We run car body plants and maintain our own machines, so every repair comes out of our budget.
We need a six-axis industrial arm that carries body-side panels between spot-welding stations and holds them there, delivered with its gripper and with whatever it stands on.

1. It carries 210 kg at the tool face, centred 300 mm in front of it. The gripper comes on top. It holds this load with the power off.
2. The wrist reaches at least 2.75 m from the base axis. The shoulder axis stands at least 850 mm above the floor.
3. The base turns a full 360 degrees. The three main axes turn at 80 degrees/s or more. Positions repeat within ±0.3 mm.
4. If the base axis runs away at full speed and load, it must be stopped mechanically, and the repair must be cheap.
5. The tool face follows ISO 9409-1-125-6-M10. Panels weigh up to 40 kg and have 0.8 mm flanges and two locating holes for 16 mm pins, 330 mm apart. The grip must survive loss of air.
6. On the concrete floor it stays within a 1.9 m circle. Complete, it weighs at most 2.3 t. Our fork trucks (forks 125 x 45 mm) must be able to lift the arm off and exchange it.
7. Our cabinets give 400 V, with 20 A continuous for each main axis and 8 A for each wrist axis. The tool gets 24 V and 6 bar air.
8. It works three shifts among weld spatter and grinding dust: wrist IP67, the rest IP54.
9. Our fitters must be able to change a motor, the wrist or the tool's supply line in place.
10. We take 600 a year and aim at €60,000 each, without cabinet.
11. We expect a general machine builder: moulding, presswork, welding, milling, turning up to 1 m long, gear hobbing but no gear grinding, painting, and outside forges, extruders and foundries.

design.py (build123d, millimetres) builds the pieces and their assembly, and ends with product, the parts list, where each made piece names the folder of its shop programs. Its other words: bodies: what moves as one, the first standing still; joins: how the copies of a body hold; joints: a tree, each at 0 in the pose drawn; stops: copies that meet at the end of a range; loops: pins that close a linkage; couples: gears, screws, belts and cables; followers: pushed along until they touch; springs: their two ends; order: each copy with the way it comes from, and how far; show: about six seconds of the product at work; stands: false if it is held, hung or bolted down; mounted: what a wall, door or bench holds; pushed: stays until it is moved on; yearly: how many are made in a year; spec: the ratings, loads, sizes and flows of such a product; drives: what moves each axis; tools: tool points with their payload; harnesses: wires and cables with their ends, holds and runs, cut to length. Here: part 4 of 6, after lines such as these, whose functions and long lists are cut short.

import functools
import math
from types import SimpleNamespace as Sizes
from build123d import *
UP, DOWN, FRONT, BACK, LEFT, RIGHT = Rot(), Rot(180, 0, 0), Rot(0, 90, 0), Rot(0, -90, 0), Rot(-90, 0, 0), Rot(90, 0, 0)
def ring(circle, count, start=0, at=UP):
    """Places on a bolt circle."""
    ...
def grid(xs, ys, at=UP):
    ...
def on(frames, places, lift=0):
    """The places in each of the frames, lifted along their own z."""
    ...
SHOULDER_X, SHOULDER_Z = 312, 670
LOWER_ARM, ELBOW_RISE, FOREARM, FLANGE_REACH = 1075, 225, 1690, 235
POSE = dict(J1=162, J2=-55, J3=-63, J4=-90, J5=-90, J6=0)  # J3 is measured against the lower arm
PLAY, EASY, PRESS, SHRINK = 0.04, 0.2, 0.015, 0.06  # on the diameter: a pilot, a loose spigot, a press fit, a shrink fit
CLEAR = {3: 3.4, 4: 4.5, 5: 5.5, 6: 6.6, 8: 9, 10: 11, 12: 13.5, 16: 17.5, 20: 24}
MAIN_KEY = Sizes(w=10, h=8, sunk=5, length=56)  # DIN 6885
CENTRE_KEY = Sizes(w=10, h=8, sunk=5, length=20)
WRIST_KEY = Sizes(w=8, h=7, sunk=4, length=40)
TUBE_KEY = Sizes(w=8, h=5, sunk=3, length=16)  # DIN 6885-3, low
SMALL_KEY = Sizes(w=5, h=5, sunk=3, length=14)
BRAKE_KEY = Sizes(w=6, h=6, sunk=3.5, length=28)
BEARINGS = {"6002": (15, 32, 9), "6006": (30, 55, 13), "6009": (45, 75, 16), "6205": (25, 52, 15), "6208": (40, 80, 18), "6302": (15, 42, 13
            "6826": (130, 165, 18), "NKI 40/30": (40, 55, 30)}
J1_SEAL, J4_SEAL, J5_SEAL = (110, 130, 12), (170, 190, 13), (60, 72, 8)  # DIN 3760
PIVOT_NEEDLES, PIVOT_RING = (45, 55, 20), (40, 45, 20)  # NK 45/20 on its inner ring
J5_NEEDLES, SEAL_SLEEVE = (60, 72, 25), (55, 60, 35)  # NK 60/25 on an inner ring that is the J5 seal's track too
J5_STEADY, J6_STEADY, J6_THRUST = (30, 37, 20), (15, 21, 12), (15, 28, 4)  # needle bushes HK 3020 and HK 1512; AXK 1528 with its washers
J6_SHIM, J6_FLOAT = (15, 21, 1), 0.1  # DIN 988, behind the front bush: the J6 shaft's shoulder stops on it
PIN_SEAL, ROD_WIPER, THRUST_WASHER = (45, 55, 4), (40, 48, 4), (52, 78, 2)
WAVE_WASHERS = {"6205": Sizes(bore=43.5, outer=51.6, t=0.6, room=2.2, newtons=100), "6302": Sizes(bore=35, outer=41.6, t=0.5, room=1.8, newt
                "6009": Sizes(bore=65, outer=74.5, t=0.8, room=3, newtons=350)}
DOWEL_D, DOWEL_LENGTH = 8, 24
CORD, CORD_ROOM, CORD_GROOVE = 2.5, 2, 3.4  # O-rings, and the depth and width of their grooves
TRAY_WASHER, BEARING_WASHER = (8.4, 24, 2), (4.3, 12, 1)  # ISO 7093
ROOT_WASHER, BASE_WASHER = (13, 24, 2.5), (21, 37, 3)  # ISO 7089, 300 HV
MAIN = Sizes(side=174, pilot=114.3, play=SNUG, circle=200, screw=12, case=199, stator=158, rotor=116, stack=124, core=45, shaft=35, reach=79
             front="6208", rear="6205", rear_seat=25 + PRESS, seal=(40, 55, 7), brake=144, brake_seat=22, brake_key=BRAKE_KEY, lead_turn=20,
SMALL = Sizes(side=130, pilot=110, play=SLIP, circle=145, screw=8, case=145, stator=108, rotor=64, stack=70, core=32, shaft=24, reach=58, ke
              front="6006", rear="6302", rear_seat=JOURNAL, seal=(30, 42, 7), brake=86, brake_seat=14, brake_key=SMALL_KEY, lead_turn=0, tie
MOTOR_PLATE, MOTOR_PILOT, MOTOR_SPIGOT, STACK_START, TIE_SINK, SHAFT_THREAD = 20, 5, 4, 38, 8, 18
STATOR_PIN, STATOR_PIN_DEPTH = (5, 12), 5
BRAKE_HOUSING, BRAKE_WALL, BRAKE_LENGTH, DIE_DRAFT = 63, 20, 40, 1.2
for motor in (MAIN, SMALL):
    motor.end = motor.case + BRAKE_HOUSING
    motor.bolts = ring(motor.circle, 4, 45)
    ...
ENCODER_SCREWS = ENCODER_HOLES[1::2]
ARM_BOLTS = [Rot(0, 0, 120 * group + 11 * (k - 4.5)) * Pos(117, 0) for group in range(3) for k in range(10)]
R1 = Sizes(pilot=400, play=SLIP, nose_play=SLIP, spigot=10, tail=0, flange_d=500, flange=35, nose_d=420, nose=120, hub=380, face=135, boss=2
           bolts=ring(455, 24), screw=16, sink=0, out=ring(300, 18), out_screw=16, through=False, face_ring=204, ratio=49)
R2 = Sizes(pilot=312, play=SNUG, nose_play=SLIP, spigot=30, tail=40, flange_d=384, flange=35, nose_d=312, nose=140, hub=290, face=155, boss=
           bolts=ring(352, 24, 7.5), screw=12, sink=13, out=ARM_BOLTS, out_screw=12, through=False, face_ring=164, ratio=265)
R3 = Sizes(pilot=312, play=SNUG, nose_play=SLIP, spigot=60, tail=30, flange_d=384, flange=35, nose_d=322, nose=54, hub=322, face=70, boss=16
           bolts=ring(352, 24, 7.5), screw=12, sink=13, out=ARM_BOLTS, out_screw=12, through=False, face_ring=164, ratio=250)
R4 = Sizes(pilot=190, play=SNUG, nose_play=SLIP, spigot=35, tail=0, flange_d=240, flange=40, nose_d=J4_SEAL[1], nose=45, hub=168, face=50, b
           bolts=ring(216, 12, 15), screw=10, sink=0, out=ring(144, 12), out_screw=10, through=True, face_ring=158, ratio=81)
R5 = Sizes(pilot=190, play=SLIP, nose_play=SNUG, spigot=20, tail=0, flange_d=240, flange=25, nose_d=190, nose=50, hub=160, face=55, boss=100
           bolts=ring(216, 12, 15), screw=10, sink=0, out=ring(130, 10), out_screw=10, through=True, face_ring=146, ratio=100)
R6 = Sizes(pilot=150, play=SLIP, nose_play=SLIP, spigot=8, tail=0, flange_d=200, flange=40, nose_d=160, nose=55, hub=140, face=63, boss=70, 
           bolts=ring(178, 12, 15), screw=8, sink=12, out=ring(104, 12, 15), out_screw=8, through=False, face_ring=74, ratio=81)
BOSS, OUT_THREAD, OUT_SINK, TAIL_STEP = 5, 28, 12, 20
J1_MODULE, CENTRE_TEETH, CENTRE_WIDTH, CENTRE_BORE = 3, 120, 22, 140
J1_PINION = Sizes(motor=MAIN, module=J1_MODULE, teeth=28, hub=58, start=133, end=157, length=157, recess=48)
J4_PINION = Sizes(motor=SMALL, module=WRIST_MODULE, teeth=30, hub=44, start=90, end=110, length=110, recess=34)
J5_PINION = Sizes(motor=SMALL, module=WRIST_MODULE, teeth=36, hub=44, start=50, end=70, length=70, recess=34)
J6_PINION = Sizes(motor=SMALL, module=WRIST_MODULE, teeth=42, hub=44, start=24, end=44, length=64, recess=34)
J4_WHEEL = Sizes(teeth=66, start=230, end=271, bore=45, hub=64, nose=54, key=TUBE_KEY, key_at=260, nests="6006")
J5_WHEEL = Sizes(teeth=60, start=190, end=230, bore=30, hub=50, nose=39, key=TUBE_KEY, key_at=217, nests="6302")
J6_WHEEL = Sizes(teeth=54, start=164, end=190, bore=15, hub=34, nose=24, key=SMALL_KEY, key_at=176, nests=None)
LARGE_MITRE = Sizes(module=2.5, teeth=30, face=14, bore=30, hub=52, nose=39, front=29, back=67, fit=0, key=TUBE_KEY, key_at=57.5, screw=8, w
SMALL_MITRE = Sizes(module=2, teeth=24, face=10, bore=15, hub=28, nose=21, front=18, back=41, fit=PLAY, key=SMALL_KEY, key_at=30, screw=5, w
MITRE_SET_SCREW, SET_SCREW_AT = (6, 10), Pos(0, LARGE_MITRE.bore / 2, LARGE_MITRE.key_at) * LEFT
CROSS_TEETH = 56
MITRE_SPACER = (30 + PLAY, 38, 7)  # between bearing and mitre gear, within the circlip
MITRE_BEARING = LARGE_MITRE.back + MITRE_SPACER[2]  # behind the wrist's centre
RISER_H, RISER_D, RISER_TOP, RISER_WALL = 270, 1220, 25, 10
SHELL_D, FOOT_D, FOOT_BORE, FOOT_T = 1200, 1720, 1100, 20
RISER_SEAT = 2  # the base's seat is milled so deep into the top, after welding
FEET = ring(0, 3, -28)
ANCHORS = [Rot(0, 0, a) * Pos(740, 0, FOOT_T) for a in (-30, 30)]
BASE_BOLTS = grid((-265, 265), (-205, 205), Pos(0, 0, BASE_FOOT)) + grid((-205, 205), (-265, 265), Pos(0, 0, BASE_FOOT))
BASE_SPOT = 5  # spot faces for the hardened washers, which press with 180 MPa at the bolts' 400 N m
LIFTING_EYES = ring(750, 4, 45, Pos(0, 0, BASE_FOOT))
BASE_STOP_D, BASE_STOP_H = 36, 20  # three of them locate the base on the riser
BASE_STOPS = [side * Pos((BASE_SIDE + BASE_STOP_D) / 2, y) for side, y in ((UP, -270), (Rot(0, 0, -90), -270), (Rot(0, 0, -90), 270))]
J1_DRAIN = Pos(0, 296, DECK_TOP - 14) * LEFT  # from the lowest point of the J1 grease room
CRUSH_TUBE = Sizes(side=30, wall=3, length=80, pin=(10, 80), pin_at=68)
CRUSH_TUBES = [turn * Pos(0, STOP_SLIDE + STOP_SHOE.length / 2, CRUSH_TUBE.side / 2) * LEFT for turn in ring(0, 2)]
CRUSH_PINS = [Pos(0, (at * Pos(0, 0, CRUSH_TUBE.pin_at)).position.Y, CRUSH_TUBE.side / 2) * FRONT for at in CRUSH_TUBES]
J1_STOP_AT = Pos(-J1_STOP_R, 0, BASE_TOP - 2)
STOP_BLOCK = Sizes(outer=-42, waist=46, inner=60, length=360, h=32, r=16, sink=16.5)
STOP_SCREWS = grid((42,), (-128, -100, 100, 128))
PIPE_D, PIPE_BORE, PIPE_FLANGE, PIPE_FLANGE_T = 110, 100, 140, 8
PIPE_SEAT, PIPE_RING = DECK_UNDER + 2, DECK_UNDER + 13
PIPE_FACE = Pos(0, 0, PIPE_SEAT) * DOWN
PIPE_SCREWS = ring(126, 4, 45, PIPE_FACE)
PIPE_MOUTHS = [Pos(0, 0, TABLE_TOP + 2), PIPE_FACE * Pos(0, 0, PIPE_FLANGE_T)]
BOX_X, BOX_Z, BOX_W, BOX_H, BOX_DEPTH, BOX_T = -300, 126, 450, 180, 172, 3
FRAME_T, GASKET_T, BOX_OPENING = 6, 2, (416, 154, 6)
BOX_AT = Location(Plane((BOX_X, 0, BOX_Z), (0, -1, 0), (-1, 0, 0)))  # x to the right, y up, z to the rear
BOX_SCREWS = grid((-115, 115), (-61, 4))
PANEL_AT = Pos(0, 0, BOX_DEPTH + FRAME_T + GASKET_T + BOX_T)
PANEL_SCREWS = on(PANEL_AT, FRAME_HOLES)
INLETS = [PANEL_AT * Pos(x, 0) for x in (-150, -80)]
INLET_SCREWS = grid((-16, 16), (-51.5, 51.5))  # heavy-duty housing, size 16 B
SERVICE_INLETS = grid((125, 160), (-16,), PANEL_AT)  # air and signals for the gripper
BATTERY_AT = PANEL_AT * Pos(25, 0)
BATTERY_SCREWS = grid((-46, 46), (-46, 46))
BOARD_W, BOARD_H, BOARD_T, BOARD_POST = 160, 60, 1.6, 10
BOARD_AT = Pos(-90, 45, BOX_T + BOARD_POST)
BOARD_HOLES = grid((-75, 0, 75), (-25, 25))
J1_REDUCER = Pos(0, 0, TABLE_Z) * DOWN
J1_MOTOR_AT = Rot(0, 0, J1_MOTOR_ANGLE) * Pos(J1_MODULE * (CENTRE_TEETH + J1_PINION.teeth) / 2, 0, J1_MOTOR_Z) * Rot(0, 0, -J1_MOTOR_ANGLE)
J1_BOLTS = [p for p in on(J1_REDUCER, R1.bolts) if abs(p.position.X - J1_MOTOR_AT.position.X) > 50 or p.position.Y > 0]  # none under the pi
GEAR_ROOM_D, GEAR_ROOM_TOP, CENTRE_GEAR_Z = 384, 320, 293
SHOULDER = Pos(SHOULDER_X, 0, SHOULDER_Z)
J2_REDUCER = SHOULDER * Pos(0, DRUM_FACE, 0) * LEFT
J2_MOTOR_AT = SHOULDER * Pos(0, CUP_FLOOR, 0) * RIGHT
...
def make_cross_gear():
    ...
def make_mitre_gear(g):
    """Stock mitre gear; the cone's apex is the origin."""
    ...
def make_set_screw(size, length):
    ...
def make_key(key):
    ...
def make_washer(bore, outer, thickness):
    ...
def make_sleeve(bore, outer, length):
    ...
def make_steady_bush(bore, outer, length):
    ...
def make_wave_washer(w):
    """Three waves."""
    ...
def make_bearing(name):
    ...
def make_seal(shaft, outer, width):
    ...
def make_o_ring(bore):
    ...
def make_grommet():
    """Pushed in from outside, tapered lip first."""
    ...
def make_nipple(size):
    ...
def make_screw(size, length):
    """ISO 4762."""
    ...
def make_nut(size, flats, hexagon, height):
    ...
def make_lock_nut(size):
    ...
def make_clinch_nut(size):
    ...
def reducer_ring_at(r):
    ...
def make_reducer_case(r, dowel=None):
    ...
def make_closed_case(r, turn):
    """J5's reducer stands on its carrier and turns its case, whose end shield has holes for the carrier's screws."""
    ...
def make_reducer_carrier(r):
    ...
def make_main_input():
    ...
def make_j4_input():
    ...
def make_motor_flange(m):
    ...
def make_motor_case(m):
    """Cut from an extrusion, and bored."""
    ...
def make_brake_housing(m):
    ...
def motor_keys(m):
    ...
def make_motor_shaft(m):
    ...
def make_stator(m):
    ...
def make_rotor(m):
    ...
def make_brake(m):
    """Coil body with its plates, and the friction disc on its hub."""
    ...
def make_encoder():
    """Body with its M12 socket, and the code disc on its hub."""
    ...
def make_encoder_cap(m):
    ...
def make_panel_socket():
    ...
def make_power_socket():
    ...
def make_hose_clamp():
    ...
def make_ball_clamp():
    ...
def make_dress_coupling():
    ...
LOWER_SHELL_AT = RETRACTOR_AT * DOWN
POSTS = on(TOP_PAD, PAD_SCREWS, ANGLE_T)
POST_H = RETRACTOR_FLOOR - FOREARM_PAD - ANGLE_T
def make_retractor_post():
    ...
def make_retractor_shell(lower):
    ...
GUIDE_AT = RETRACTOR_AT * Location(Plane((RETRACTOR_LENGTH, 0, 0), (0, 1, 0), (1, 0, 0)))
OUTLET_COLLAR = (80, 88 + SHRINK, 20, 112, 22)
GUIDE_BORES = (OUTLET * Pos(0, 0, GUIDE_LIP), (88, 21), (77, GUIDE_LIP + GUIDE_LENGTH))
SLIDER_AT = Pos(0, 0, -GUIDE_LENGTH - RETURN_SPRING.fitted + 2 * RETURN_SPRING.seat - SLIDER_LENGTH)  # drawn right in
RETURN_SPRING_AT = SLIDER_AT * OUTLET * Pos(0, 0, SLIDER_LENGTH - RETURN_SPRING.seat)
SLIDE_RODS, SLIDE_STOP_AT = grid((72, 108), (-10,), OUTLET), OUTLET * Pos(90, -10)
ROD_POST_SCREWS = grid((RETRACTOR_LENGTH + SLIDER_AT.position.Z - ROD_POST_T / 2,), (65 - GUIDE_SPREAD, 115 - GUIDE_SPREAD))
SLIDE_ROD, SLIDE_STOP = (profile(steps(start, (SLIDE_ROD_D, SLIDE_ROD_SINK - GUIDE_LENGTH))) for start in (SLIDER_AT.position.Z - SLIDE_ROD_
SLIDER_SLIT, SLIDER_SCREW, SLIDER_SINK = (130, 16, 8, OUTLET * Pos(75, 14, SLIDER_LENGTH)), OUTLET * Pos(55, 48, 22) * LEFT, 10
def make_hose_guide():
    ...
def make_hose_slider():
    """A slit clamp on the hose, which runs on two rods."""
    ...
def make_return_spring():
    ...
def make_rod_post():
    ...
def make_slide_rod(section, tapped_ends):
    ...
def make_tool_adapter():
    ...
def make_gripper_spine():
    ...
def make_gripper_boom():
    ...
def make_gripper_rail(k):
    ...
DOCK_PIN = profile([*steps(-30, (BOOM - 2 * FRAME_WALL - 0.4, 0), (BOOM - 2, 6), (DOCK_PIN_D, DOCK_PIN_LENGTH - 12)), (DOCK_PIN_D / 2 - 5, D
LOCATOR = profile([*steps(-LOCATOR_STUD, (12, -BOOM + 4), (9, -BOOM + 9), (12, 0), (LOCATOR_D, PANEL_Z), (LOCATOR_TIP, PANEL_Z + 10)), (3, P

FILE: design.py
EYE_BUSH = profile(steps(-DOCK_BUSH[2], (DOCK_BUSH[1] + SHRINK, 0), (DOCK_BUSH[3], DOCK_BUSH[4])), steps(-DOCK_BUSH[2], (DOCK_BUSH[0], DOCK_BUSH[4])))


def make_dock_pin():
    return make_turned(DOCK_PIN)


def make_locating_pin():
    return make_turned(LOCATOR)


def make_dock_bush():
    return make_turned(EYE_BUSH)


def make_dock_eye():
    """A pin of the tool's stand enters it."""
    with BuildPart() as eye:
        extrude(rounded(*DOCK_EYE), DOCK_BUSH[2])
        drill(DOWN, DOCK_BUSH[1], DOCK_BUSH[2])
    return eye.part


def make_guard_tube(length, start=0, end=0):
    """Along x, about its middle; start, end: the angles of its saw cuts."""
    ends = [(x + y * math.tan(math.radians(angle)), y) for x, angle, way in ((-length / 2, start, 1), (length / 2, end, -1)) for y in (way * GUARD_TUBE, -way * GUARD_TUBE)]
    with BuildPart() as tube:
        box_tube(GUARD_TUBE, GUARD_TUBE, GUARD_WALL, Pos(-length, 0) * FRONT, 2 * length)
        extrude(outline(ends), GUARD_TUBE, both=True, mode=Mode.INTERSECT)
    return tube.part


GUARD_GAP = GUARD_DEPTH - GUARD_TUBE
GUARD_TUBES = {**{f"{size} guard bar": (length, -GUARD_SLANT, GUARD_SLANT) for size, length in zip(("Short", "Middle", "Long"), GUARD_BARS)},
               "Guard strut": (GUARD_GAP / math.cos(math.radians(GUARD_SLANT)), GUARD_SLANT, GUARD_SLANT),
               "Guard rung": (GUARD_GAP,), "Guard spacer": (GUARD_RISE - GUARD_TUBE,), "Guard post": (GUARD_POST,)}
GUARD_FOOT_SHEET = Sizes(t=GUARD_FOOT_T, width=80, path=[(-52 * math.sin(math.radians(GUARD_LEAN)), 52 * math.cos(math.radians(GUARD_LEAN))), (0, 0), (53, 0)])


def make_guard_foot():
    with BuildPart() as foot:
        fold(GUARD_FOOT_SHEET)
        drill(on(UP, GUARD_SCREWS, GUARD_FOOT_T), 8, GUARD_FOOT_T)
    return foot.part


def shield_body(wall, rim=0):
    """A dished shell with round ends, crown up at z = 0; with a wall, the room in it. rim: how far it runs on below its edge."""
    half = SHIELD_W / 2
    lean = math.radians(20)
    side = lambda z: half - (z + SHIELD_DEPTH) * math.tan(lean) - wall / math.cos(lean)
    section = [(0, -SHIELD_DEPTH - rim), (side(-SHIELD_DEPTH - rim), -SHIELD_DEPTH - rim), (side(-wall), -wall, 100 - wall), (0, -wall)]
    with BuildPart() as body:
        for y, turn in zip(SHIELD_Y, (180, 0)):
            revolve(outline(section, Pos(0, y) * Rot(0, 0, turn) * RIGHT), Axis((0, y, 0), (0, 0, 1)), 180)
        extrude(outline(section[1:-1] + [(-x, *rest) for x, *rest in section[-2:0:-1]], Pos(0, SHIELD_Y[1]) * RIGHT), SHIELD_Y[1] - SHIELD_Y[0])
    return body.part


SHIELD_HOLES = on(grid((0,), (BOOM_Y, STATION_PITCH + RAIL_Y)), SHIELD_SCREWS)


def make_gripper_shield():
    """It keeps weld spatter off the wrist and its hoses."""
    with BuildPart() as shield:
        add(shield_body(0))
        add(shield_body(SHIELD_T), mode=Mode.SUBTRACT)
        clearance(SHIELD_HOLES, 6, SHIELD_T)
    return shield.part


def make_clamp_bracket():
    b, top = BRACKET, BUTTONS[0].position.Z
    with BuildPart() as bracket:
        extrude(outline([(b.start, 0), (b.end - 30, 0, 12), (b.end, 40, 20), (b.end, top), (b.upright, top), (b.upright, b.seat, 14), (b.start, b.seat)], Pos(0, b.t / 2) * RIGHT), b.t)
        drill(Pos(-20, b.t / 2, b.seat / 2) * LEFT, 24, b.t)
        clearance(on(TOGGLE_AT, TOGGLE_SCREWS), 8, b.seat)
        tap(BUTTONS[0], 8, 14)
    return bracket.part


def make_power_clamp():
    """Head with the toggle, flat-oval cylinder, and end cap with four elbows."""
    t = TOGGLE
    with BuildPart() as clamp:
        slab(outline([(t.head, 0), (t.nose, 0), (t.nose, t.h, 21), (-22, t.h, 20), (-36, t.h - 10, 20), (t.head, t.h - 10)], Pos(0, t.w / 2) * RIGHT), t.w, 2)
        extrude(rounded(58, 38, 18, Pos(t.head, 0, 33) * BACK), t.head - t.barrel)
        extrude(rounded(64, 44, 8, Pos(t.barrel, 0, 33) * BACK), t.barrel - t.end)
        extrude(rounded(44, 22, 3, Pos(t.head - 24, 0, 56)), 16)
        for port in TOGGLE_PORTS[0] + TOGGLE_PORTS[1]:
            boss(port, 11, 22)
            boss(Pos(port.position.X, 0, 35) * (RIGHT if port.position.Y > 0 else LEFT), 9, 30)
        drill(Pos(0, t.w / 2, t.pivot) * LEFT, t.shaft + 0.1, t.w)
        tap(flipped(TOGGLE_SCREWS), 8, 15)
    return clamp.part


def make_clamp_arm():
    """The shaft with its forked arm, closed."""
    t, under = TOGGLE, BUTTONS[1].position.Z - BRACKET.seat
    inner, top = t.w / 2 + 0.5, under + 18
    with BuildPart() as arm:
        for y in (inner + t.cheek, -inner):
            extrude(outline([(-15, t.pivot - 15, 14), (12, t.pivot - 15, 12), (48, under), (48, top), (22, top, 10), (-15, t.pivot + 8, 14)], Pos(0, y) * RIGHT), t.cheek)
        half = [(28, inner + t.cheek), (48, inner + t.cheek), (56, 11), (t.reach + 14, 11, 4)]
        extrude(outline(half + [(x, -y, *r) for x, y, *r in half[::-1]], Pos(0, 0, under)), top - under)
        boss(Pos(0, inner + t.cheek + 3, t.pivot) * LEFT, t.shaft, 2 * (inner + t.cheek + 3))
        drill(Pos(t.reach, 0, top), 8, top - under)
    return arm.part


def make_rest_button():
    with BuildPart() as button:
        spin(profile(steps(-10, (8, 0), (BUTTON_D - 4, BUTTON_H))))
        extrude(regular(BUTTON_D - 3, 6), 6)
    return button.part


VALVE_PORTS = [grid((x,), (-12, 12), Pos(0, 0, 52)) for x in (-42, -14, 14, 42)]
VALVE_INLETS = grid((0,), (-14, 14), Pos(60, 0, 26) * FRONT)


def make_valve_block():
    with BuildPart() as block:
        extrude(rounded(120, 56, 4), 46)
        boss([port for pair in VALVE_PORTS for port in pair], 12, 8)
        tap(flipped(VALVE_SCREWS), 6, 12)
    return block.part


def meshed(frame, teeth, mate, mate_teeth):
    """The frame, turned so that its gear's teeth fall into those of its mate."""
    def toward(a, b):
        p = (a.inverse() * b * Pos(0, 0, 30)).position
        return math.degrees(math.atan2(p.Y, p.X))
    return frame * Rot(0, 0, toward(frame, mate) + (180 + toward(mate, frame) * mate_teeth) / teeth)


SWIVEL = Pos(0, 0, RISER_H) * Rot(0, 0, 180)
BASE = SWIVEL * Rot(0, 0, -POSE["J1"])
ARM = SWIVEL * SHOULDER * Rot(0, POSE["J2"], 0)
FORE = ARM * Pos(0, 0, LOWER_ARM) * Rot(0, -POSE["J3"], 0) * Pos(0, 0, ELBOW_RISE)
WRIST = FORE * Pos(FOREARM, 0, 0) * Rot(POSE["J4"], 0, 0)
HEAD = WRIST * Rot(0, POSE["J5"], 0)
FLANGE = HEAD * J6_REDUCER * Pos(0, 0, R6.face) * Rot(0, 0, POSE["J6"])
TOOL = FLANGE * Pos(0, 0, FLANGE_T)
BOX, CASE, J1_STOP, GUIDE = BASE * BOX_AT, HEAD * LEFT, BASE * J1_STOP_AT, FORE * GUIDE_AT
SLIDER = GUIDE * SLIDER_AT

PIVOT, ROD_PIN_CENTRE = SWIVEL * Pos(PIVOT_X, BALANCER_Y, SHOULDER_Z), ARM * Pos(-CRANK, BALANCER_Y, 0)
ROD_SPAN = ROD_PIN_CENTRE.position - PIVOT.position
CAN = PIVOT * Rot(0, math.degrees(math.acos(ROD_SPAN.Z / ROD_SPAN.length)), 0)
ROD = CAN * Pos(0, 0, ROD_SPAN.length - EYE_NECK)
EYE = CAN * Pos(0, 0, ROD_SPAN.length) * BACK * LEFT
DISC = ROD * Pos(0, 0, -ROD_LENGTH)
SPRING_FITTED = CAN_FRONT + EYE_NECK + ROD_LENGTH - ROD_SPAN.length
CAN_COVER = CAN * Pos(0, 0, CAN_REAR) * DOWN

# each motor is turned so that its sockets, on +x, face free room
MAIN_MOTORS = [SWIVEL * J1_MOTOR_AT * DOWN * Rot(0, 0, 180), SWIVEL * J2_MOTOR_AT * DOWN * Rot(0, 0, 90), FORE * J3_MOTOR_AT * DOWN * Rot(0, 0, 90)]
SMALL_MOTORS = [FORE * at * DOWN * Rot(0, 0, turn) for at, turn in zip(WRIST_MOTOR_AT, (90, 90, -90))]
MOTORS = [(MAIN, at) for at in MAIN_MOTORS] + [(SMALL, at) for at in SMALL_MOTORS]
POWER_SOCKETS = [Location(Plane((at * m.socket_at).position, toward.z_axis.direction, at.x_axis.direction))
                 for (m, at), toward in zip(MOTORS, [DOWN, SWIVEL * BACK, *[FORE * FRONT] * 4])]
ENCODERS = [at * m.encoder_at * Rot(0, 0, turn) for (m, at), turn in zip(MOTORS, (0, 0, 0, 0, 0, 90))]  # the last is turned clear of the lower arm
CAPS = on(UP, ENCODERS, BRAKE_HOUSING - BRAKE_WALL - BRAKE_LENGTH)
SHAFTS = FORE * FRONT
MITRES = SHAFTS * Pos(0, 0, FOREARM) * DOWN
MAIN_ROTORS = [meshed(MAIN_MOTORS[0], J1_PINION.teeth, SWIVEL * DOWN, CENTRE_TEETH), *MAIN_MOTORS[1:]]
SMALL_ROTORS = [meshed(at, p.teeth, SHAFTS, w.teeth) for at, p, w in zip(SMALL_MOTORS, (J4_PINION, J5_PINION, J6_PINION), (J4_WHEEL, J5_WHEEL, J6_WHEEL))]
ROTORS = [(MAIN, at) for at in MAIN_ROTORS] + [(SMALL, at) for at in SMALL_ROTORS]
J5_DRIVE = meshed(WRIST * RIGHT, LARGE_MITRE.teeth, MITRES, LARGE_MITRE.teeth)
FIRST_CROSS = meshed(WRIST * LEFT, SMALL_MITRE.teeth, MITRES, SMALL_MITRE.teeth)
SECOND_CROSS = meshed(CASE * CROSS_AXES[1], CROSS_TEETH, FIRST_CROSS, CROSS_TEETH)
J6_DRIVE = meshed(HEAD * CROSS_AXES[1] * FRONT, SMALL_MITRE.teeth, SECOND_CROSS, SMALL_MITRE.teeth)
CROSSES = [FIRST_CROSS, SECOND_CROSS]
SMALL_MITRES = [MITRES, *CROSSES, J6_DRIVE]
MITRE_WASHERS, LARGE_MITRE_WASHER = flipped(SMALL_MITRES, -SMALL_MITRE.front), J5_DRIVE * Pos(0, 0, LARGE_MITRE.front) * DOWN
J1_CASE, J2_CASE, J3_CASE, J4_CASE, J5_CASE, J6_CASE = SWIVEL * J1_REDUCER, SWIVEL * J2_REDUCER, FORE * J3_REDUCER, FORE * J4_REDUCER, HEAD * J5_REDUCER, HEAD * J6_REDUCER
J1_CARRIER, J2_CARRIER, J3_CARRIER = BASE * J1_REDUCER, ARM * J2_OUTPUT * Pos(0, 0, -R2.face), ARM * J3_OUTPUT * Pos(0, 0, -R3.face)
J4_CARRIER, J5_CARRIER, J6_CARRIER = WRIST * Pos(-FOREARM, 0, 0) * J4_REDUCER, WRIST * J5_REDUCER, FLANGE * Pos(0, 0, -R6.face)
SADDLES = [SWIVEL * SWIVEL_SADDLE, *on(ARM, ARM_SADDLES), FORE * ELBOW_SADDLE, FORE * PLATE_SADDLE]

CLAMPS = [*on(SWIVEL, POCKET_CLAMPS), ARM * ARM_CLAMP, FORE * ELBOW_CLAMP]
BALL_CLAMP = WRIST * NECK_CLAMP
TIE_POSTS = on(BOX, BOX_POSTS) + on(SWIVEL, SWIVEL_POSTS) + on(FORE, ELBOW_POSTS) + [HEAD * HEAD_POST]
BOOMS, RAILS, GUARDS = (on(on(TOOL, STATIONS), [at]) for at in (Pos(0, BOOM_Y), Pos(0, RAIL_Y), GUARD_AT))
BRACKETS = [at for rail, boom in zip(RAILS, BOOMS) for at in (*on(rail, RAIL_CLAMPS), boom * BOOM_CLAMP)]
TOGGLES = on(BRACKETS, [TOGGLE_AT])
SHIELD_BOLTS = on(TOOL * SHIELD_AT, SHIELD_HOLES, FRAME_WALL)
STRUT_IN = GUARD_DEPTH / 2 * math.tan(math.radians(GUARD_SLANT)) - GUARD_TUBE / 2 / math.cos(math.radians(GUARD_SLANT))
GUARD_PLACES = {
    **{name: [t.at * Pos(0, (k - t.back) * GUARD_DEPTH) for t in TRUSSES if k - t.back in (0, 1)] for k, name in enumerate(list(GUARD_TUBES)[:3])},
    "Guard strut": [t.at * side * Pos(GUARD_BARS[t.back] / 2 + STRUT_IN, GUARD_DEPTH / 2) * Rot(0, 0, 90 - GUARD_SLANT) * DOWN for t in TRUSSES for side in (UP, Rot(0, 180, 0))],
    "Guard rung": [t.at * Pos(x, GUARD_DEPTH / 2) * Rot(0, 0, 90) for t in TRUSSES for x in t.rungs],
    "Guard spacer": [at * Pos(0, 0, (GUARD_RISE - GUARD_TUBE) / 2) * BACK for at in GUARD_SPACERS],
    "Guard post": [GUARD_POST_AT * Pos(0, 0, GUARD_POST / 2) * BACK],
}
NIPPLES = [("swivel", SWIVEL * J1_NIPPLE), *[("lower arm", ARM * at) for at in ARM_NIPPLES], ("forearm", FORE * ELBOW_NIPPLE), ("forearm", FORE * BELL_NIPPLE),
           ("head", HEAD * J5_NIPPLE), ("head", HEAD * J6_NIPPLE), ("rod", EYE * EYE_NIPPLE), ("balancer", CAN * BUSH_AT * BUSH_NIPPLE)]
PIN_SEALS = flipped(on(CAN, THRUST_SEATS) + on(EYE, [UP, DOWN], EYE_W / 2))
WAVE_WASHER_AT = [at * Pos(0, 0, MOTOR_SPIGOT - m.case - BEARINGS[m.rear][2] - WAVE_WASHERS[m.rear].room) for m, at in MOTORS]
BEARING_WASHERS = [p for m, at in MOTORS for p in on(at, m.bearing_screws)]
ROOT_WASHERS, BELL_WASHERS, BASE_WASHERS = on(FORE, ROOT_BOLTS, ROOT_T), on(FORE, RING_BOLTS, BELL_FLOOR - BELL_SEAM), on(BASE, BASE_BOLTS, -BASE_SPOT)
GROMMETS = [cap * m.port_at for cap, (m, _) in zip(CAPS, MOTORS)]
SOCKET_SCREWS = on(BOX, on(INLETS, INLET_SCREWS) + on(BATTERY_AT, BATTERY_SCREWS))
CLAMP_NUTS = [p for at, sheet in zip(CLAMPS[3:], (BRIDGE_T, ANGLE_T)) for p in flipped(on(at, CLAMP_SCREWS), sheet)]
TRAY_WASHERS = on(FORE, on(UP, POSTS, POST_H) + RETRACTOR_SEAT, RETRACTOR_WALL)

BEARING_AT = {
    "6002": on(on(CASE, CROSS_AXES), [Pos(0, 0, SMALL_MITRE.back), Pos(0, 0, CASE_FLOOR) * DOWN]),
    "6006": on(SMALL_MOTORS, [UP], -MOTOR_PLATE - MOTOR_SPIGOT) + [SHAFTS * Pos(0, 0, J4_WHEEL.start), MITRES * Pos(0, 0, MITRE_BEARING)],
    "6009": [SHAFTS * Pos(0, 0, z) for z in (J4_WHEEL.end, J4_FRONT_BEARING)],
    "6205": on(MAIN_MOTORS, [DOWN], MAIN.case - MOTOR_SPIGOT),
    "6208": on(MAIN_MOTORS, [UP], -MOTOR_PLATE - MOTOR_SPIGOT),
    "6302": on(SMALL_MOTORS, [DOWN], SMALL.case - MOTOR_SPIGOT) + [SHAFTS * Pos(0, 0, J5_WHEEL.start)],
    "6826": [SWIVEL * Pos(0, 0, GEAR_ROOM_TOP)],
    "NKI 40/30": [EYE * Pos(0, 0, -15)],
}
KEYS_AT = {
    "Main key": [at * key_place(*motor_keys(MAIN)[0]) for at in MAIN_ROTORS],
    "Wrist motor key": [at * key_place(*motor_keys(SMALL)[0]) for at in SMALL_ROTORS],
    "Centre gear key": [SWIVEL * key_place(*J1_INPUT_KEY)],
    "Tube key": [SHAFTS * key_place(*k) for k in J4_KEYS + J5_KEYS] + [J5_DRIVE * key_place(*J5_INPUT_KEY)],
    "Main brake key": [at * key_place(*motor_keys(MAIN)[1]) for at in MAIN_ROTORS],
    "Brake key": [at * key_place(*motor_keys(SMALL)[1]) for at in SMALL_ROTORS],
    "Small key": [SHAFTS * key_place(*k) for k in J6_KEYS] + [at * key_place(*k) for at in CROSSES for k in CROSS_KEYS] + [J6_DRIVE * key_place(*CROSS_KEYS[0])],
}
# In aluminium they are tightened only as class 8.8 (M8 22, M10 44, M12 75 N m): the threads, 1.7 to 2.2 diameters long in T6 castings, then bear over twice the preload.
SCREWS = {  # ISO 4762, class 12.9, set with threadlocker (outlet screws with sealant): size, length, and where the heads bear
    "Base bolt": (20, 60, on(UP, BASE_WASHERS, BASE_WASHER[2])),
    "J1 case screw": (16, 60, on(SWIVEL, J1_BOLTS, R1.flange)),
    "J1 carrier screw": (16, 50, on(BASE * PIPE_FACE, R1.out)),
    "J1 stop screw": (16, 45, on(J1_STOP, STOP_SCREWS, STOP_BLOCK.h - STOP_BLOCK.sink)),
    "Base stop screw": (12, 40, on(BASE, BASE_STOPS, RISER_SEAT + BASE_STOP_H)),
    "Pipe screw": (6, 16, on(BASE, PIPE_SCREWS, PIPE_FLANGE_T)),
    "Box screw": (8, 16, on(BOX, BOX_SCREWS, BOX_T)),
    "Board screw": (3, 6, on(BOX * BOARD_AT, BOARD_HOLES, BOARD_T)),
    "Inlet screw": (4, 14, on(UP, SOCKET_SCREWS, 4)),
    "Earth screw": (6, 12, on(BOX, [EARTH_AT], 1)),
    "Panel screw": (5, 12, on(BOX, PANEL_SCREWS)),
    "J2 case screw": (12, 45, on(J2_CASE, R2.bolts, R2.flange - R2.sink)),
    "J2 arm screw": (12, 70, on(ARM * J2_DISC_AT, ARM_BOLTS, -ARM_SINK)),
    "J3 case screw": (12, 45, on(J3_CASE, R3.bolts, R3.flange - R3.sink)),
    "J3 arm screw": (12, 70, on(ARM * J3_DISC_AT, ARM_BOLTS, -ARM_SINK)),
    "Main motor screw": (12, 40, flipped(on(MAIN_MOTORS, MAIN.bolts), MOTOR_PLATE)),
    "Wrist motor screw": (8, 35, flipped(on(SMALL_MOTORS, SMALL.bolts), MOTOR_PLATE)),
    "Main front screw": (6, 25, on(MAIN_MOTORS, MAIN.ties, -TIE_SINK)),
    "Wrist front screw": (5, 25, on(SMALL_MOTORS, SMALL.ties, -TIE_SINK)),
    "Main rear screw": (6, 70, flipped(on(MAIN_MOTORS, MAIN.ties), MAIN.end - TIE_SINK)),
    "Wrist rear screw": (5, 70, flipped(on(SMALL_MOTORS, SMALL.ties), SMALL.end - TIE_SINK)),
    "Bearing screw": (4, 10, on(UP, BEARING_WASHERS, BEARING_WASHER[2])),
    "Brake screw": (5, 45, [p for m, at in MOTORS for p in on(at * m.brake_at, m.brake_screws, BRAKE_LENGTH - 5)]),
    "Encoder screw": (3, 8, on(ENCODERS, ENCODER_SCREWS, 3)),
    "Cap screw": (4, 12, on(CAPS[:3], MAIN.cap_screws, 3) + on(CAPS[3:], SMALL.cap_screws, 3)),
    "Pinion screw": (8, 20, [at * Pos(0, 0, m.reach + 5) for m, at in ROTORS]),
    "Balancer screw": (8, 50, on(CAN, CAN_SCREWS, CAN_PLATE)),
    "Bush screw": (6, 16, on(CAN * BUSH_AT, BUSH_SCREWS, BUSH_COLLAR - BUSH_SINK)),
    "Balancer cover screw": (6, 16, on(CAN_COVER, CAN_COVER_SCREWS, 5)),
    "Pin screw": (8, 20, on(on(SWIVEL, PIVOTS) + [ARM * ROD_PIN_AT], PIN_SCREWS, PIN_HEAD_T - 6)),
    "Elbow cover screw": (6, 14, on(FORE * ELBOW_COVER_AT, ELBOW_COVER_SCREWS, 3)),
    "Valve plate screw": (8, 16, on(FORE, VALVE_POSTS, VALVE_POST[2] + VALVE_PLATE_T)),
    "Manifold screw": (6, 30, on(FORE * MANIFOLD_AT, MANIFOLD_SCREWS, MANIFOLD[2])),
    "Coupling screw": (6, 45, on(SWIVEL * COUPLING_AT, COUPLING_SCREWS, COUPLING[2])),
    "Forearm screw": (12, 50, on(UP, ROOT_WASHERS, ROOT_WASHER[2])),
    "Bell ring screw": (12, 80, on(UP, BELL_WASHERS, ROOT_WASHER[2])),
    "Holder screw": (6, 40, on(FORE * HOLDER_FACE, HOLDER_SCREWS, HOLDER_T)),
    "Hanger screw": (6, 16, on(SWIVEL * HANGER_AT, HANGER_SCREWS, HANGER.t)),
    "Cartridge screw": (4, 12, on(WRIST * SHIM_AT, CARTRIDGE_SCREWS, SHIM_T + CARTRIDGE_FLANGE - CARTRIDGE_SINK)),
    "Mitre screw": (5, 14, on(UP, MITRE_WASHERS, SMALL_MITRE.washer[2])),
    "Large mitre screw": (8, 20, on(UP, [LARGE_MITRE_WASHER], LARGE_MITRE.washer[2])),
    "J4 case screw": (10, 80, on(J4_CASE, R4.bolts, R4.flange + SEAL_RING_T - 11)),
    "J4 carrier screw": (10, 90, flipped(on(J4_CARRIER, R4.out), R4.spigot - OUT_SINK)),
    "J5 carrier screw": (10, 80, flipped(on(J5_CARRIER, R5.out), R5.spigot - OUT_SINK)),
    "J5 case screw": (10, 70, on(HEAD * J5_COVER_AT, SCALLOPS, -SCALLOP_DEPTH)),
    "J6 case screw": (8, 45, on(J6_CASE, R6.bolts, R6.flange - R6.sink)),
    "Flange screw": (8, 35, on(FLANGE, R6.out, FLANGE_T - 9)),
    "Gear case screw": (8, 60, on(CASE, CASE_BOLTS, CASE_TOP + CASE_COVER_T)),
    "Gear cover screw": (6, 16, on(CASE, CASE_SCREWS, CASE_TOP + CASE_COVER_T)),
    "Main outlet screw": (12, 16, [SWIVEL * J2_OUTLET, FORE * J3_OUTLET]),
    "Wrist outlet screw": (6, 8, [FORE * ELBOW_OUTLET, FORE * BELL_OUTLET, CASE * CASE_MIDDLE * Pos(0, 0, CASE_TOP + CASE_COVER_T + CASE_CROWN), FLANGE * J6_OUTLET * Pos(0, 0, -OUTLET_SINK)]),
    "Pocket bolt": (16, 30, on(SWIVEL, POCKET_BOLTS, POCKET_WALL)),
    "Saddle screw": (6, 25, on(SADDLES, SADDLE_SCREWS, SADDLE_FOOT)),
    "Arm cover screw": (6, 12, on(ARM * ARM_COVER_AT, ARM_COVER_SCREWS, ARM_COVER_SHEET.t) + on(ARM * BRIDGE_AT, BRIDGE_SCREWS, BRIDGE_T)),
    "Harness plate screw": (8, 20, on(FORE * UNDER_PAD, PAD_SCREWS, ANGLE_T)),
    "Clamp foot screw": (8, 20, on([*CLAMPS[:3], BALL_CLAMP], CLAMP_SCREWS, CLAMP_FOOT)),
    "Clamp screw": (8, 25, on(CLAMPS[3:], CLAMP_SCREWS, CLAMP_FOOT)),
    "Post screw": (8, 80, on(UP, TRAY_WASHERS[:2], TRAY_WASHER[2])),
    "Retractor screw": (8, 16, on(UP, TRAY_WASHERS[2:], TRAY_WASHER[2])),
    "Slide screw": (6, 30, on(GUIDE, [*SLIDE_RODS, SLIDE_STOP_AT], ROD_POST_T - GUIDE_LENGTH)),
    "Rod post screw": (6, 30, flipped(on(SLIDER, SLIDE_RODS), ROD_POST_T)),
    "Slider screw": (6, 50, on(SLIDER, [SLIDER_SCREW], -SLIDER_SINK)),
    "Guide screw": (6, 16, on(FORE, on([LOWER_SHELL_AT, RETRACTOR_AT], GUIDE_SCREWS) + on(RETRACTOR_AT, ROD_POST_SCREWS), RETRACTOR_H / 2)),
    "End holder screw": (6, 12, on(FORE, END_HOLDER_SCREWS)),
    "Tool screw": (10, 35, on(TOOL, TOOL_BOLTS, ADAPTER_T)),
    "Guard screw": (8, 12, flipped(on(on(on(TOOL, STATIONS), [GUARD_FOOT_AT]), GUARD_SCREWS), FRAME_WALL)),
    "Shield screw": (6, 16, SHIELD_BOLTS),
    "Valve screw": (6, 14, flipped(on(TOOL * VALVE_AT, VALVE_SCREWS), FRAME_WALL)),
    "Power clamp screw": (8, 70, flipped(on(BRACKETS, TOGGLE_SCREWS), FRAME_WALL)),
}


def placed(piece, places):
    return [piece.moved(p) for p in places]


def screws(name):
    size, length, places = SCREWS[name]
    return placed(make_screw(size, length), places)


if __name__ == "__main__":
    assembly = Compound(children=[
        BASE * Pos(0, 0, RISER_SEAT - RISER_TOP) * make_riser_top(),  # Riser top-1
        *placed(make_riser_shell(), ring(0, 2, 35, Pos(0, 0, FOOT_T))),  # Riser shell
        *placed(make_riser_rib(), on(ring(0, 4, 0, BASE), [Pos(0, RISER_WALL / 2, FOOT_T - RISER_H) * RIGHT])),  # Riser rib
        *placed(make_riser_foot(), FEET),  # Riser foot
        *placed(make_anchor(), on(FEET, ANCHORS)),  # Floor anchor
        BASE * make_base(),  # Base-1
        *placed(make_turned(BASE_STOP), on(BASE, BASE_STOPS, RISER_SEAT)),  # Base stop
        *placed(make_washer(*BASE_WASHER), BASE_WASHERS),  # Base washer
        *placed(make_eye_bolt(), on(BASE, LIFTING_EYES)),  # Lifting eye
        BASE * J1_DRAIN * make_drain_plug(),  # Drain plug-1
        J1_STOP * make_stop_block(),  # J1 stop block-1
        J1_STOP * make_stop_pin(),  # J1 stop pin-1
        *placed(make_crush_tube(), on(J1_STOP, CRUSH_TUBES)),  # Crush tube
        *placed(make_spring_pin(*CRUSH_TUBE.pin), on(J1_STOP, CRUSH_PINS, -CRUSH_TUBE.pin[1] / 2)),  # Crush tube pin
        BASE * make_cable_pipe(),  # Cable pipe-1
        *placed(make_bell_mouth(*PIPE_BUSH), on(BASE, PIPE_MOUTHS)),  # Pipe bush
        BASE * Pos(0, 0, PIPE_RING) * make_o_ring(PIPE_D - 2 * CORD_ROOM),  # Pipe O-ring-1
        BOX * make_connector_box(),  # Connector box-1
        BOX * PANEL_AT * Pos(0, 0, -BOX_T) * make_connector_panel(),  # Connector panel-1
        *placed(make_box_floor(), [BOX * Pos(0, y) * RIGHT for y in (-BOX_H / 2, BOX_H / 2 + BOX_T)]),  # Box floor
        BOX * Pos(0, 0, BOX_DEPTH) * make_box_frame(FRAME_T),  # Box frame-1
        BOX * Pos(0, 0, BOX_DEPTH + FRAME_T) * make_box_frame(GASKET_T, CLEAR[5]),  # Box gasket-1
        BOX * INLETS[0] * make_inlet(),  # Signal inlet-1
        BOX * INLETS[1] * make_inlet(),  # Power inlet-1
        BOX * SERVICE_INLETS[0] * make_panel_socket(),  # Air inlet-1
        BOX * SERVICE_INLETS[1] * make_panel_socket(),  # Tool socket-1
        *placed(make_nut(16, 20, 4, 4), flipped(on(BOX, SERVICE_INLETS), BOX_T)),  # Inlet nut
        *placed(make_lock_nut(4), flipped(SOCKET_SCREWS, BOX_T)),  # Socket nut
        BOX * BATTERY_AT * make_battery_case(),  # Battery case-1
        BOX * BOARD_AT * make_encoder_board(),  # Encoder board-1
        *placed(make_standoff(3, 5.5, BOARD_POST, 3), on(BOX * BOARD_AT, BOARD_HOLES, -BOARD_POST)),  # Board standoff
        *placed(make_standoff(6, POST_FLATS, POST_LENGTH, 10), TIE_POSTS),  # Tie post
        SWIVEL * make_swivel_body(),  # Swivel body-1
        SWIVEL * HANGER_AT * make_harness_hanger(),  # Harness hanger-1
        SWIVEL * make_fork_pocket(1),  # Left fork pocket-1
        SWIVEL * make_fork_pocket(-1),  # Right fork pocket-1

        SWIVEL * MAST_AT * make_mast(),  # Mast-1
        *placed(make_mast_gusset(), on(ring(MAST, 2, 0, SWIVEL * MAST_AT), [RIGHT], -3)),  # Mast gusset
        SWIVEL * MAST_AT * Pos(10, MAST / 2 + 6, MAST_H - 35) * RIGHT * make_mast_plate(),  # Mast plate-1
        SWIVEL * Pos(0, 0, CENTRE_GEAR_Z) * make_centre_gear(),  # Centre gear-1
        SWIVEL * J1_SEAL_AT * Pos(0, 0, J1_SEAL[2]) * DOWN * make_seal(*J1_SEAL),  # J1 seal-1
        ARM * make_lower_arm(),  # Lower arm-1
        ARM * ARM_COVER_AT * make_arm_cover(),  # Arm cover-1
        *placed(make_buffer(*J2_BUFFER), on(SWIVEL, J2_STOPS)),  # Stop buffer
        *placed(make_buffer(*J3_BUFFER), on(ARM, J3_STOPS)),  # Elbow buffer
        *placed(make_nipple(6), [at for _, at in NIPPLES]),  # Grease nipple
        *placed(make_nipple(10), on(SWIVEL, PIVOTS, PIN_HEAD_T)),  # Pin nipple
        CAN * make_balancer_can(),  # Balancer can-1
        CAN * make_balancer_plate(),  # Balancer plate-1
        CAN * BUSH_AT * make_guide_bush(),  # Guide bush-1
        CAN * BUSH_AT * Pos(0, 0, BUSH_COLLAR - ROD_WIPER[2]) * make_seal(*ROD_WIPER),  # Rod wiper-1
        CAN_COVER * make_balancer_cover(),  # Balancer cover-1
        ROD * make_balancer_rod(),  # Balancer rod-1
        EYE * make_rod_eye(),  # Rod eye-1
        ARM * CLEVIS_PAD * make_turned(EYE_SPACER),  # Eye spacer-1
        *placed(make_seal(*PIN_SEAL), PIN_SEALS),  # Pin seal
        *placed(make_washer(*THRUST_WASHER), on(CAN, THRUST_SEATS)),  # Thrust washer
        DISC * make_spring_disc(),  # Spring disc-1
        DISC * Pos(0, 0, -DISC_T) * DOWN * make_lock_nut(ROD_THREAD),  # Rod nut-1
        DISC * Pos(0, 0, SPRINGS[0].seat) * make_balancer_spring(SPRINGS[0]),  # Balancer spring-1
        DISC * Pos(0, 0, SPRINGS[1].seat) * make_balancer_spring(SPRINGS[1]),  # Middle balancer spring-1
        DISC * Pos(0, 0, SPRINGS[2].seat) * make_balancer_spring(SPRINGS[2]),  # Inner balancer spring-1
        *placed(make_pin(PIVOT_PIN, greased=True), on(SWIVEL, PIVOTS)),  # Pivot pin
        ARM * ROD_PIN_AT * make_pin(ROD_PIN),  # Rod pin-1
        FORE * make_elbow_housing(),  # Elbow housing-1
        FORE * ELBOW_COVER_AT * make_elbow_cover(),  # Elbow cover-1
        FORE * VALVE_PLATE_AT * make_valve_plate(),  # Valve plate-1
        *placed(make_standoff(*VALVE_POST), on(FORE, VALVE_POSTS)),  # Valve plate pillar
        FORE * MANIFOLD_AT * make_manifold(),  # Valve manifold-1
        SWIVEL * COUPLING_AT * make_dress_coupling(),  # Dress coupling-1
        FORE * make_forearm(),  # Forearm-1
        *placed(make_washer(*ROOT_WASHER), ROOT_WASHERS),  # Forearm washer
        SHAFTS * make_bell_ring(),  # Bell ring-1
        *placed(make_washer(*ROOT_WASHER), BELL_WASHERS),  # Bell washer
        FORE * BELL_FACE * Pos(0, 0, BELL_NOSE + CORD_ROOM / 2) * make_o_ring(NOSE_D - 2 * CORD),  # Bell O-ring-1
        FORE * HOLDER_FACE * make_bearing_holder(),  # Bearing holder-1
        SHAFTS * Pos(0, 0, J4_FRONT_BEARING - WAVE_WASHERS["6009"].room) * make_wave_washer(WAVE_WASHERS["6009"]),  # J4 wave washer-1
        FORE * HOLDER_FACE * Pos(0, 0, CORD_ROOM / 2) * make_o_ring(GEARBOX_BORE - 2 * CORD),  # Forearm O-ring-1
        J4_CASE * Pos(0, 0, R4.flange) * make_seal_ring(),  # Seal holder-1
        J4_CASE * Pos(0, 0, R4.flange + J4_SEAL_DEPTH) * DOWN * make_seal(*J4_SEAL),  # J4 seal-1
        J4_CASE * J4_DOWEL * Pos(0, 0, -J4_DOWEL_END) * make_turned(profile(steps(0, (DOWEL_D, J4_DOWEL_LENGTH)))),  # J4 dowel-1
        WRIST * make_wrist_housing(),  # Wrist housing-1
        WRIST * FRONT * make_bearing_cartridge(),  # Bearing cartridge-1
        WRIST * SHIM_AT * make_cartridge_shim(),  # Cartridge shim-1
        WRIST * Pos(-MITRE_BEARING, 0, 0) * FRONT * make_circlip(),  # Cartridge circlip-1
        MITRES * Pos(0, 0, LARGE_MITRE.back) * make_sleeve(*MITRE_SPACER),  # Mitre spacer-1
        SHAFTS * Pos(0, 0, J6_SHIM_AT) * make_washer(J6_SHIM[0] + EASY, J6_SHIM[1] - EASY, J6_SHIM[2]),  # J6 shim ring-1
        WRIST * J5_SEAL_AT * DOWN * make_seal(*J5_SEAL),  # J5 seal-1
        WRIST * J5_SEAL_AT * Pos(0, 0, -J5_SEAL[2]) * DOWN * make_steady_bush(*J5_NEEDLES),  # J5 needle bearing-1
        CASE * Pos(0, 0, HEAD_SIDE) * DOWN * make_sleeve(*SEAL_SLEEVE),  # Seal sleeve-1
        HEAD * make_wrist_head(),  # Wrist head-1
        HEAD * J5_COVER_AT * make_j5_cover(),  # J5 cover-1
        CASE * make_gear_case(),  # Gear case-1
        CASE * CASE_DOWEL * Pos(0, 0, -DOWEL_LENGTH / 2) * make_turned(profile(steps(0, (DOWEL_D, DOWEL_LENGTH)))),  # Case dowel-1
        CASE * Pos(0, 0, CASE_TOP) * make_gear_cover(),  # Gear cover-1
        FLANGE * make_tool_flange(),  # Tool flange-1
        J1_CASE * make_reducer_case(R1),  # J1 reducer case-1
        J1_CARRIER * make_reducer_carrier(R1),  # J1 reducer carrier-1
        SWIVEL * make_shaft(J1_INPUT, [J1_INPUT_KEY]),  # J1 reducer input-1
        J1_CASE * reducer_ring_at(R1) * make_o_ring(R1.pilot - 2 * CORD_ROOM),  # J1 O-ring-1
        J1_CARRIER * Pos(0, 0, R1.face - CORD_ROOM / 2) * make_o_ring(R1.face_ring),  # J1 face O-ring-1
        J2_CASE * make_reducer_case(R2),  # J2 reducer case-1
        J2_CARRIER * make_reducer_carrier(R2),  # J2 reducer carrier-1
        MAIN_ROTORS[1] * make_main_input(),  # J2 reducer input-1
        J2_CASE * reducer_ring_at(R2) * make_o_ring(R2.pilot - 2 * CORD_ROOM),  # J2 O-ring-1
        J2_CARRIER * Pos(0, 0, R2.face - CORD_ROOM / 2) * make_o_ring(R2.face_ring),  # J2 face O-ring-1
        J3_CASE * make_reducer_case(R3),  # J3 reducer case-1
        J3_CARRIER * make_reducer_carrier(R3),  # J3 reducer carrier-1
        MAIN_ROTORS[2] * make_main_input(),  # J3 reducer input-1
        J3_CASE * reducer_ring_at(R3) * make_o_ring(R3.pilot - 2 * CORD_ROOM),  # J3 O-ring-1
        J3_CARRIER * Pos(0, 0, R3.face - CORD_ROOM / 2) * make_o_ring(R3.face_ring),  # J3 face O-ring-1
        J4_CASE * make_reducer_case(R4, J4_DOWEL),  # J4 reducer case-1
        J4_CARRIER * make_reducer_carrier(R4),  # J4 reducer carrier-1
        SHAFTS * make_j4_input(),  # J4 reducer input-1
        J4_CASE * reducer_ring_at(R4) * make_o_ring(R4.pilot - 2 * CORD_ROOM),  # J4 O-ring-1
        J4_CARRIER * Pos(0, 0, R4.face - CORD_ROOM / 2) * make_o_ring(R4.face_ring),  # J4 face O-ring-1
        J5_CASE * make_closed_case(R5, POSE["J5"]),  # J5 reducer case-1
        J5_CARRIER * make_reducer_carrier(R5),  # J5 reducer carrier-1
        J5_DRIVE * make_shaft(J5_INPUT, [J5_INPUT_KEY], end_hole=J5_END_HOLE),  # J5 reducer input-1
        J5_CASE * reducer_ring_at(R5) * make_o_ring(R5.pilot - 2 * CORD_ROOM),  # J5 O-ring-1
        J5_CARRIER * Pos(0, 0, R5.face - CORD_ROOM / 2) * make_o_ring(R5.face_ring),  # J5 face O-ring-1
        J6_CASE * make_reducer_case(R6),  # J6 reducer case-1
        J6_CARRIER * make_reducer_carrier(R6),  # J6 reducer carrier-1
        J6_DRIVE * make_shaft(J6_INPUT, CROSS_KEYS[:1], end_hole=CROSS_END_HOLE),  # J6 reducer input-1
        J6_CASE * reducer_ring_at(R6) * make_o_ring(R6.pilot - 2 * CORD_ROOM),  # J6 O-ring-1
        J6_CARRIER * Pos(0, 0, R6.face - CORD_ROOM / 2) * make_o_ring(R6.face_ring),  # J6 face O-ring-1
        MAIN_ROTORS[0] * make_pinion(J1_PINION),  # J1 pinion-1
        SMALL_ROTORS[0] * make_pinion(J4_PINION),  # J4 pinion-1
        SHAFTS * make_wheel(J4_WHEEL),  # J4 gear-1
        SHAFTS * make_shaft(J4_REAR, J4_KEYS[:1], teeth=J4_SPLINE),  # J4 rear tube-1
        SHAFTS * make_shaft(J4_FRONT, J4_KEYS[1:], socket=J4_SOCKET),  # J4 front tube-1
        SMALL_ROTORS[1] * make_pinion(J5_PINION),  # J5 pinion-1
        SHAFTS * make_wheel(J5_WHEEL),  # J5 gear-1
        SHAFTS * make_shaft(J5_REAR, J5_KEYS[:1], teeth=J5_SPLINE),  # J5 rear tube-1
        SHAFTS * make_shaft(J5_FRONT, J5_KEYS[1:], socket=J5_SOCKET),  # J5 front tube-1
        SMALL_ROTORS[2] * make_pinion(J6_PINION),  # J6 pinion-1
        SHAFTS * make_wheel(J6_WHEEL),  # J6 gear-1
        SHAFTS * make_shaft(J6_REAR, J6_KEYS[:1], socket=J6_SOCKET),  # J6 rear shaft-1
        SHAFTS * make_shaft(J6_FRONT, J6_KEYS[1:], teeth=J6_SPLINE, end_hole=J6_END_HOLE),  # J6 front shaft-1
        SHAFTS * Pos(0, 0, J4_SPLINE.floor) * make_steady_bush(*J5_STEADY),  # J5 steady bush-1
        *placed(make_steady_bush(*J6_STEADY), [SHAFTS * Pos(0, 0, z) for z in (J5_SPLINE.floor, J6_NOSE_BUSH)]),  # J6 steady bush
        MITRES * Pos(0, 0, SMALL_MITRE.back) * make_sleeve(J6_THRUST[0] + PLAY, *J6_THRUST[1:]),  # J6 thrust bearing-1
        *placed(make_mitre_gear(LARGE_MITRE), [MITRES, J5_DRIVE]),  # Large mitre gear
        *placed(make_mitre_gear(SMALL_MITRE), SMALL_MITRES),  # Small mitre gear
        *placed(make_washer(*SMALL_MITRE.washer), MITRE_WASHERS),  # Mitre washer
        LARGE_MITRE_WASHER * make_washer(*LARGE_MITRE.washer),  # Large mitre washer-1
        *placed(make_set_screw(*MITRE_SET_SCREW), on([MITRES, J5_DRIVE], [SET_SCREW_AT])),  # Mitre set screw
        *placed(make_shaft(CROSS_SHAFT, CROSS_KEYS, end_hole=CROSS_END_HOLE), CROSSES),  # Cross shaft
        *placed(make_cross_gear(), CROSSES),  # Cross gear
        *placed(make_motor_flange(MAIN), MAIN_MOTORS),  # Main motor flange
        *placed(make_motor_case(MAIN), MAIN_MOTORS),  # Main motor case
        *placed(make_brake_housing(MAIN), MAIN_MOTORS),  # Main brake housing
        *placed(make_encoder_cap(MAIN), CAPS[:3]),  # Main encoder cap
        *placed(make_motor_shaft(MAIN), MAIN_ROTORS),  # Main motor shaft
        *placed(make_stator(MAIN), MAIN_MOTORS),  # Main stator
        *placed(make_rotor(MAIN), MAIN_ROTORS),  # Main rotor
        *placed(make_brake(MAIN)[0], on(MAIN_MOTORS, [MAIN.brake_at])),  # Main brake
        *placed(make_brake(MAIN)[1], on(MAIN_ROTORS, [MAIN.brake_at])),  # Main brake disc
        *placed(make_seal(*MAIN.seal), on(MAIN_MOTORS, [UP], MOTOR_PILOT - MAIN.seal[2])),  # Main motor seal
        *placed(make_wave_washer(WAVE_WASHERS[MAIN.rear]), WAVE_WASHER_AT[:3]),  # Main wave washer
        *placed(make_motor_flange(SMALL), SMALL_MOTORS),  # Wrist motor flange
        *placed(make_motor_case(SMALL), SMALL_MOTORS),  # Wrist motor case
        *placed(make_brake_housing(SMALL), SMALL_MOTORS),  # Wrist brake housing
        *placed(make_encoder_cap(SMALL), CAPS[3:]),  # Wrist encoder cap
        *placed(make_motor_shaft(SMALL), SMALL_ROTORS),  # Wrist motor shaft
        *placed(make_stator(SMALL), SMALL_MOTORS),  # Wrist stator
        *placed(make_rotor(SMALL), SMALL_ROTORS),  # Wrist rotor
        *placed(make_brake(SMALL)[0], on(SMALL_MOTORS, [SMALL.brake_at])),  # Wrist brake
        *placed(make_brake(SMALL)[1], on(SMALL_ROTORS, [SMALL.brake_at])),  # Wrist brake disc
        *placed(make_seal(*SMALL.seal), on(SMALL_MOTORS, [UP], MOTOR_PILOT - SMALL.seal[2])),  # Wrist motor seal
        *placed(make_wave_washer(WAVE_WASHERS[SMALL.rear]), WAVE_WASHER_AT[3:]),  # Wrist wave washer
        *placed(make_washer(*BEARING_WASHER), BEARING_WASHERS),  # Bearing washer
        *placed(make_spring_pin(*STATOR_PIN), [at * m.pin_at for m, at in MOTORS]),  # Stator pin
        *placed(make_encoder()[0], ENCODERS),  # Encoder
        *placed(make_encoder()[1], [at * m.encoder_at for m, at in ROTORS]),  # Encoder disc
        *placed(make_power_socket(), POWER_SOCKETS),  # Power socket
        *placed(make_grommet(), GROMMETS),  # Cap grommet
        *placed(make_o_ring(int(MAIN.pilot - 2 * CORD)), on(MAIN_MOTORS, [UP], MOTOR_PILOT + CORD_ROOM / 2)),  # Main O-ring
        *placed(make_o_ring(int(SMALL.pilot - 2 * CORD)), on(SMALL_MOTORS, [UP], MOTOR_PILOT + CORD_ROOM / 2)),  # Wrist O-ring
        *placed(make_dock_pin(), on(BOOMS, [Pos(BOOM_TO, 0, BOOM / 2) * FRONT])),  # Dock pin
        *placed(make_washer(9, 45, 4), on(MAIN_ROTORS, [UP], MAIN.reach + 1)),  # Main end washer
        *placed(make_washer(9, 32, 4), on(SMALL_ROTORS, [UP], SMALL.reach + 1)),  # Wrist end washer
        *placed(make_bearing("6002")[0], BEARING_AT["6002"]),  # Bearing 6002 outer
        *placed(make_bearing("6002")[1], BEARING_AT["6002"]),  # Bearing 6002 inner
        *placed(make_bearing("6006")[0], BEARING_AT["6006"]),  # Bearing 6006 outer
        *placed(make_bearing("6006")[1], BEARING_AT["6006"]),  # Bearing 6006 inner
        *placed(make_bearing("6009")[0], BEARING_AT["6009"]),  # Bearing 6009 outer
        *placed(make_bearing("6009")[1], BEARING_AT["6009"]),  # Bearing 6009 inner
        *placed(make_bearing("6205")[0], BEARING_AT["6205"]),  # Bearing 6205 outer
        *placed(make_bearing("6205")[1], BEARING_AT["6205"]),  # Bearing 6205 inner
        *placed(make_bearing("6208")[0], BEARING_AT["6208"]),  # Bearing 6208 outer
        *placed(make_bearing("6208")[1], BEARING_AT["6208"]),  # Bearing 6208 inner
        *placed(make_bearing("6302")[0], BEARING_AT["6302"]),  # Bearing 6302 outer
        *placed(make_bearing("6302")[1], BEARING_AT["6302"]),  # Bearing 6302 inner
        *placed(make_bearing("6826")[0], BEARING_AT["6826"]),  # Bearing 6826 outer
        *placed(make_bearing("6826")[1], BEARING_AT["6826"]),  # Bearing 6826 inner
        *placed(make_steady_bush(*PIVOT_NEEDLES), flipped(on(CAN, THRUST_SEATS), PIN_SEAL[2])),  # Pivot bearing outer
        *placed(make_sleeve(*PIVOT_RING), flipped(on(SWIVEL, PIVOTS), -PIN_SHOULDER)),  # Pivot bearing inner
        *placed(make_bearing("NKI 40/30")[0], BEARING_AT["NKI 40/30"]),  # Eye bearing outer
        *placed(make_bearing("NKI 40/30")[1], BEARING_AT["NKI 40/30"]),  # Eye bearing inner
        *placed(make_key(MAIN_KEY), KEYS_AT["Main key"]),  # Main key
        *placed(make_key(WRIST_KEY), KEYS_AT["Wrist motor key"]),  # Wrist motor key
        *placed(make_key(CENTRE_KEY), KEYS_AT["Centre gear key"]),  # Centre gear key
        *placed(make_key(TUBE_KEY), KEYS_AT["Tube key"]),  # Tube key
        *placed(make_key(BRAKE_KEY), KEYS_AT["Main brake key"]),  # Main brake key
        *placed(make_key(SMALL_KEY), KEYS_AT["Brake key"]),  # Brake key
        *placed(make_key(SMALL_KEY), KEYS_AT["Small key"]),  # Small key
        *placed(make_saddle(), SADDLES),  # Harness saddle
        FORE * HARNESS_PLATE_AT * make_harness_plate(),  # Harness plate-1
        *placed(make_clinch_nut(6), flipped(on(SADDLES[4], SADDLE_SCREWS), ANGLE_T)),  # Saddle nut

        *placed(make_hose_clamp(), CLAMPS),  # Hose clamp
        BALL_CLAMP * make_ball_clamp(),  # Wrist hose clamp-1
        ARM * BRIDGE_AT * make_hose_bridge(),  # Hose bridge-1
        FORE * HOSE_ANGLE_AT * make_hose_angle(),  # Hose angle-1
        *placed(make_lock_nut(8), CLAMP_NUTS),  # Clamp nut
        *placed(make_retractor_post(), on(FORE, POSTS)),  # Retractor post
        FORE * LOWER_SHELL_AT * make_retractor_shell(lower=True),  # Retractor tray-1
        FORE * RETRACTOR_AT * make_retractor_shell(lower=False),  # Retractor lid-1
        GUIDE * make_hose_guide(),  # Hose guide-1
        *placed(make_washer(*TRAY_WASHER), TRAY_WASHERS),  # Tray washer
        GUIDE * GUIDE_BORES[0] * make_bell_mouth(*OUTLET_COLLAR),  # Outlet collar-1
        *placed(make_slide_rod(SLIDE_ROD, 2), on(GUIDE, SLIDE_RODS)),  # Slide rod
        GUIDE * SLIDE_STOP_AT * make_slide_rod(SLIDE_STOP, 1),  # Slide stop-1
        SLIDER * make_hose_slider(),  # Hose slider-1
        SLIDER * make_rod_post(),  # Rod post-1
        GUIDE * RETURN_SPRING_AT * make_return_spring(),  # Return spring-1
        TOOL * make_tool_adapter(),  # Tool adapter-1
        TOOL * TOOL_DOWEL[0] * Pos(0, 0, -12) * make_turned(profile(steps(0, (10, 24)))),  # Tool dowel-1
        TOOL * make_gripper_spine(),  # Gripper spine-1
        *placed(make_gripper_boom(), BOOMS),  # Gripper boom
        RAILS[0] * make_gripper_rail(0),  # Upper rail-1
        RAILS[1] * make_gripper_rail(1),  # Lower rail-1
        *placed(make_guard_tube(*GUARD_TUBES["Short guard bar"]), on(GUARDS, GUARD_PLACES["Short guard bar"])),  # Short guard bar
        *placed(make_guard_tube(*GUARD_TUBES["Middle guard bar"]), on(GUARDS, GUARD_PLACES["Middle guard bar"])),  # Middle guard bar
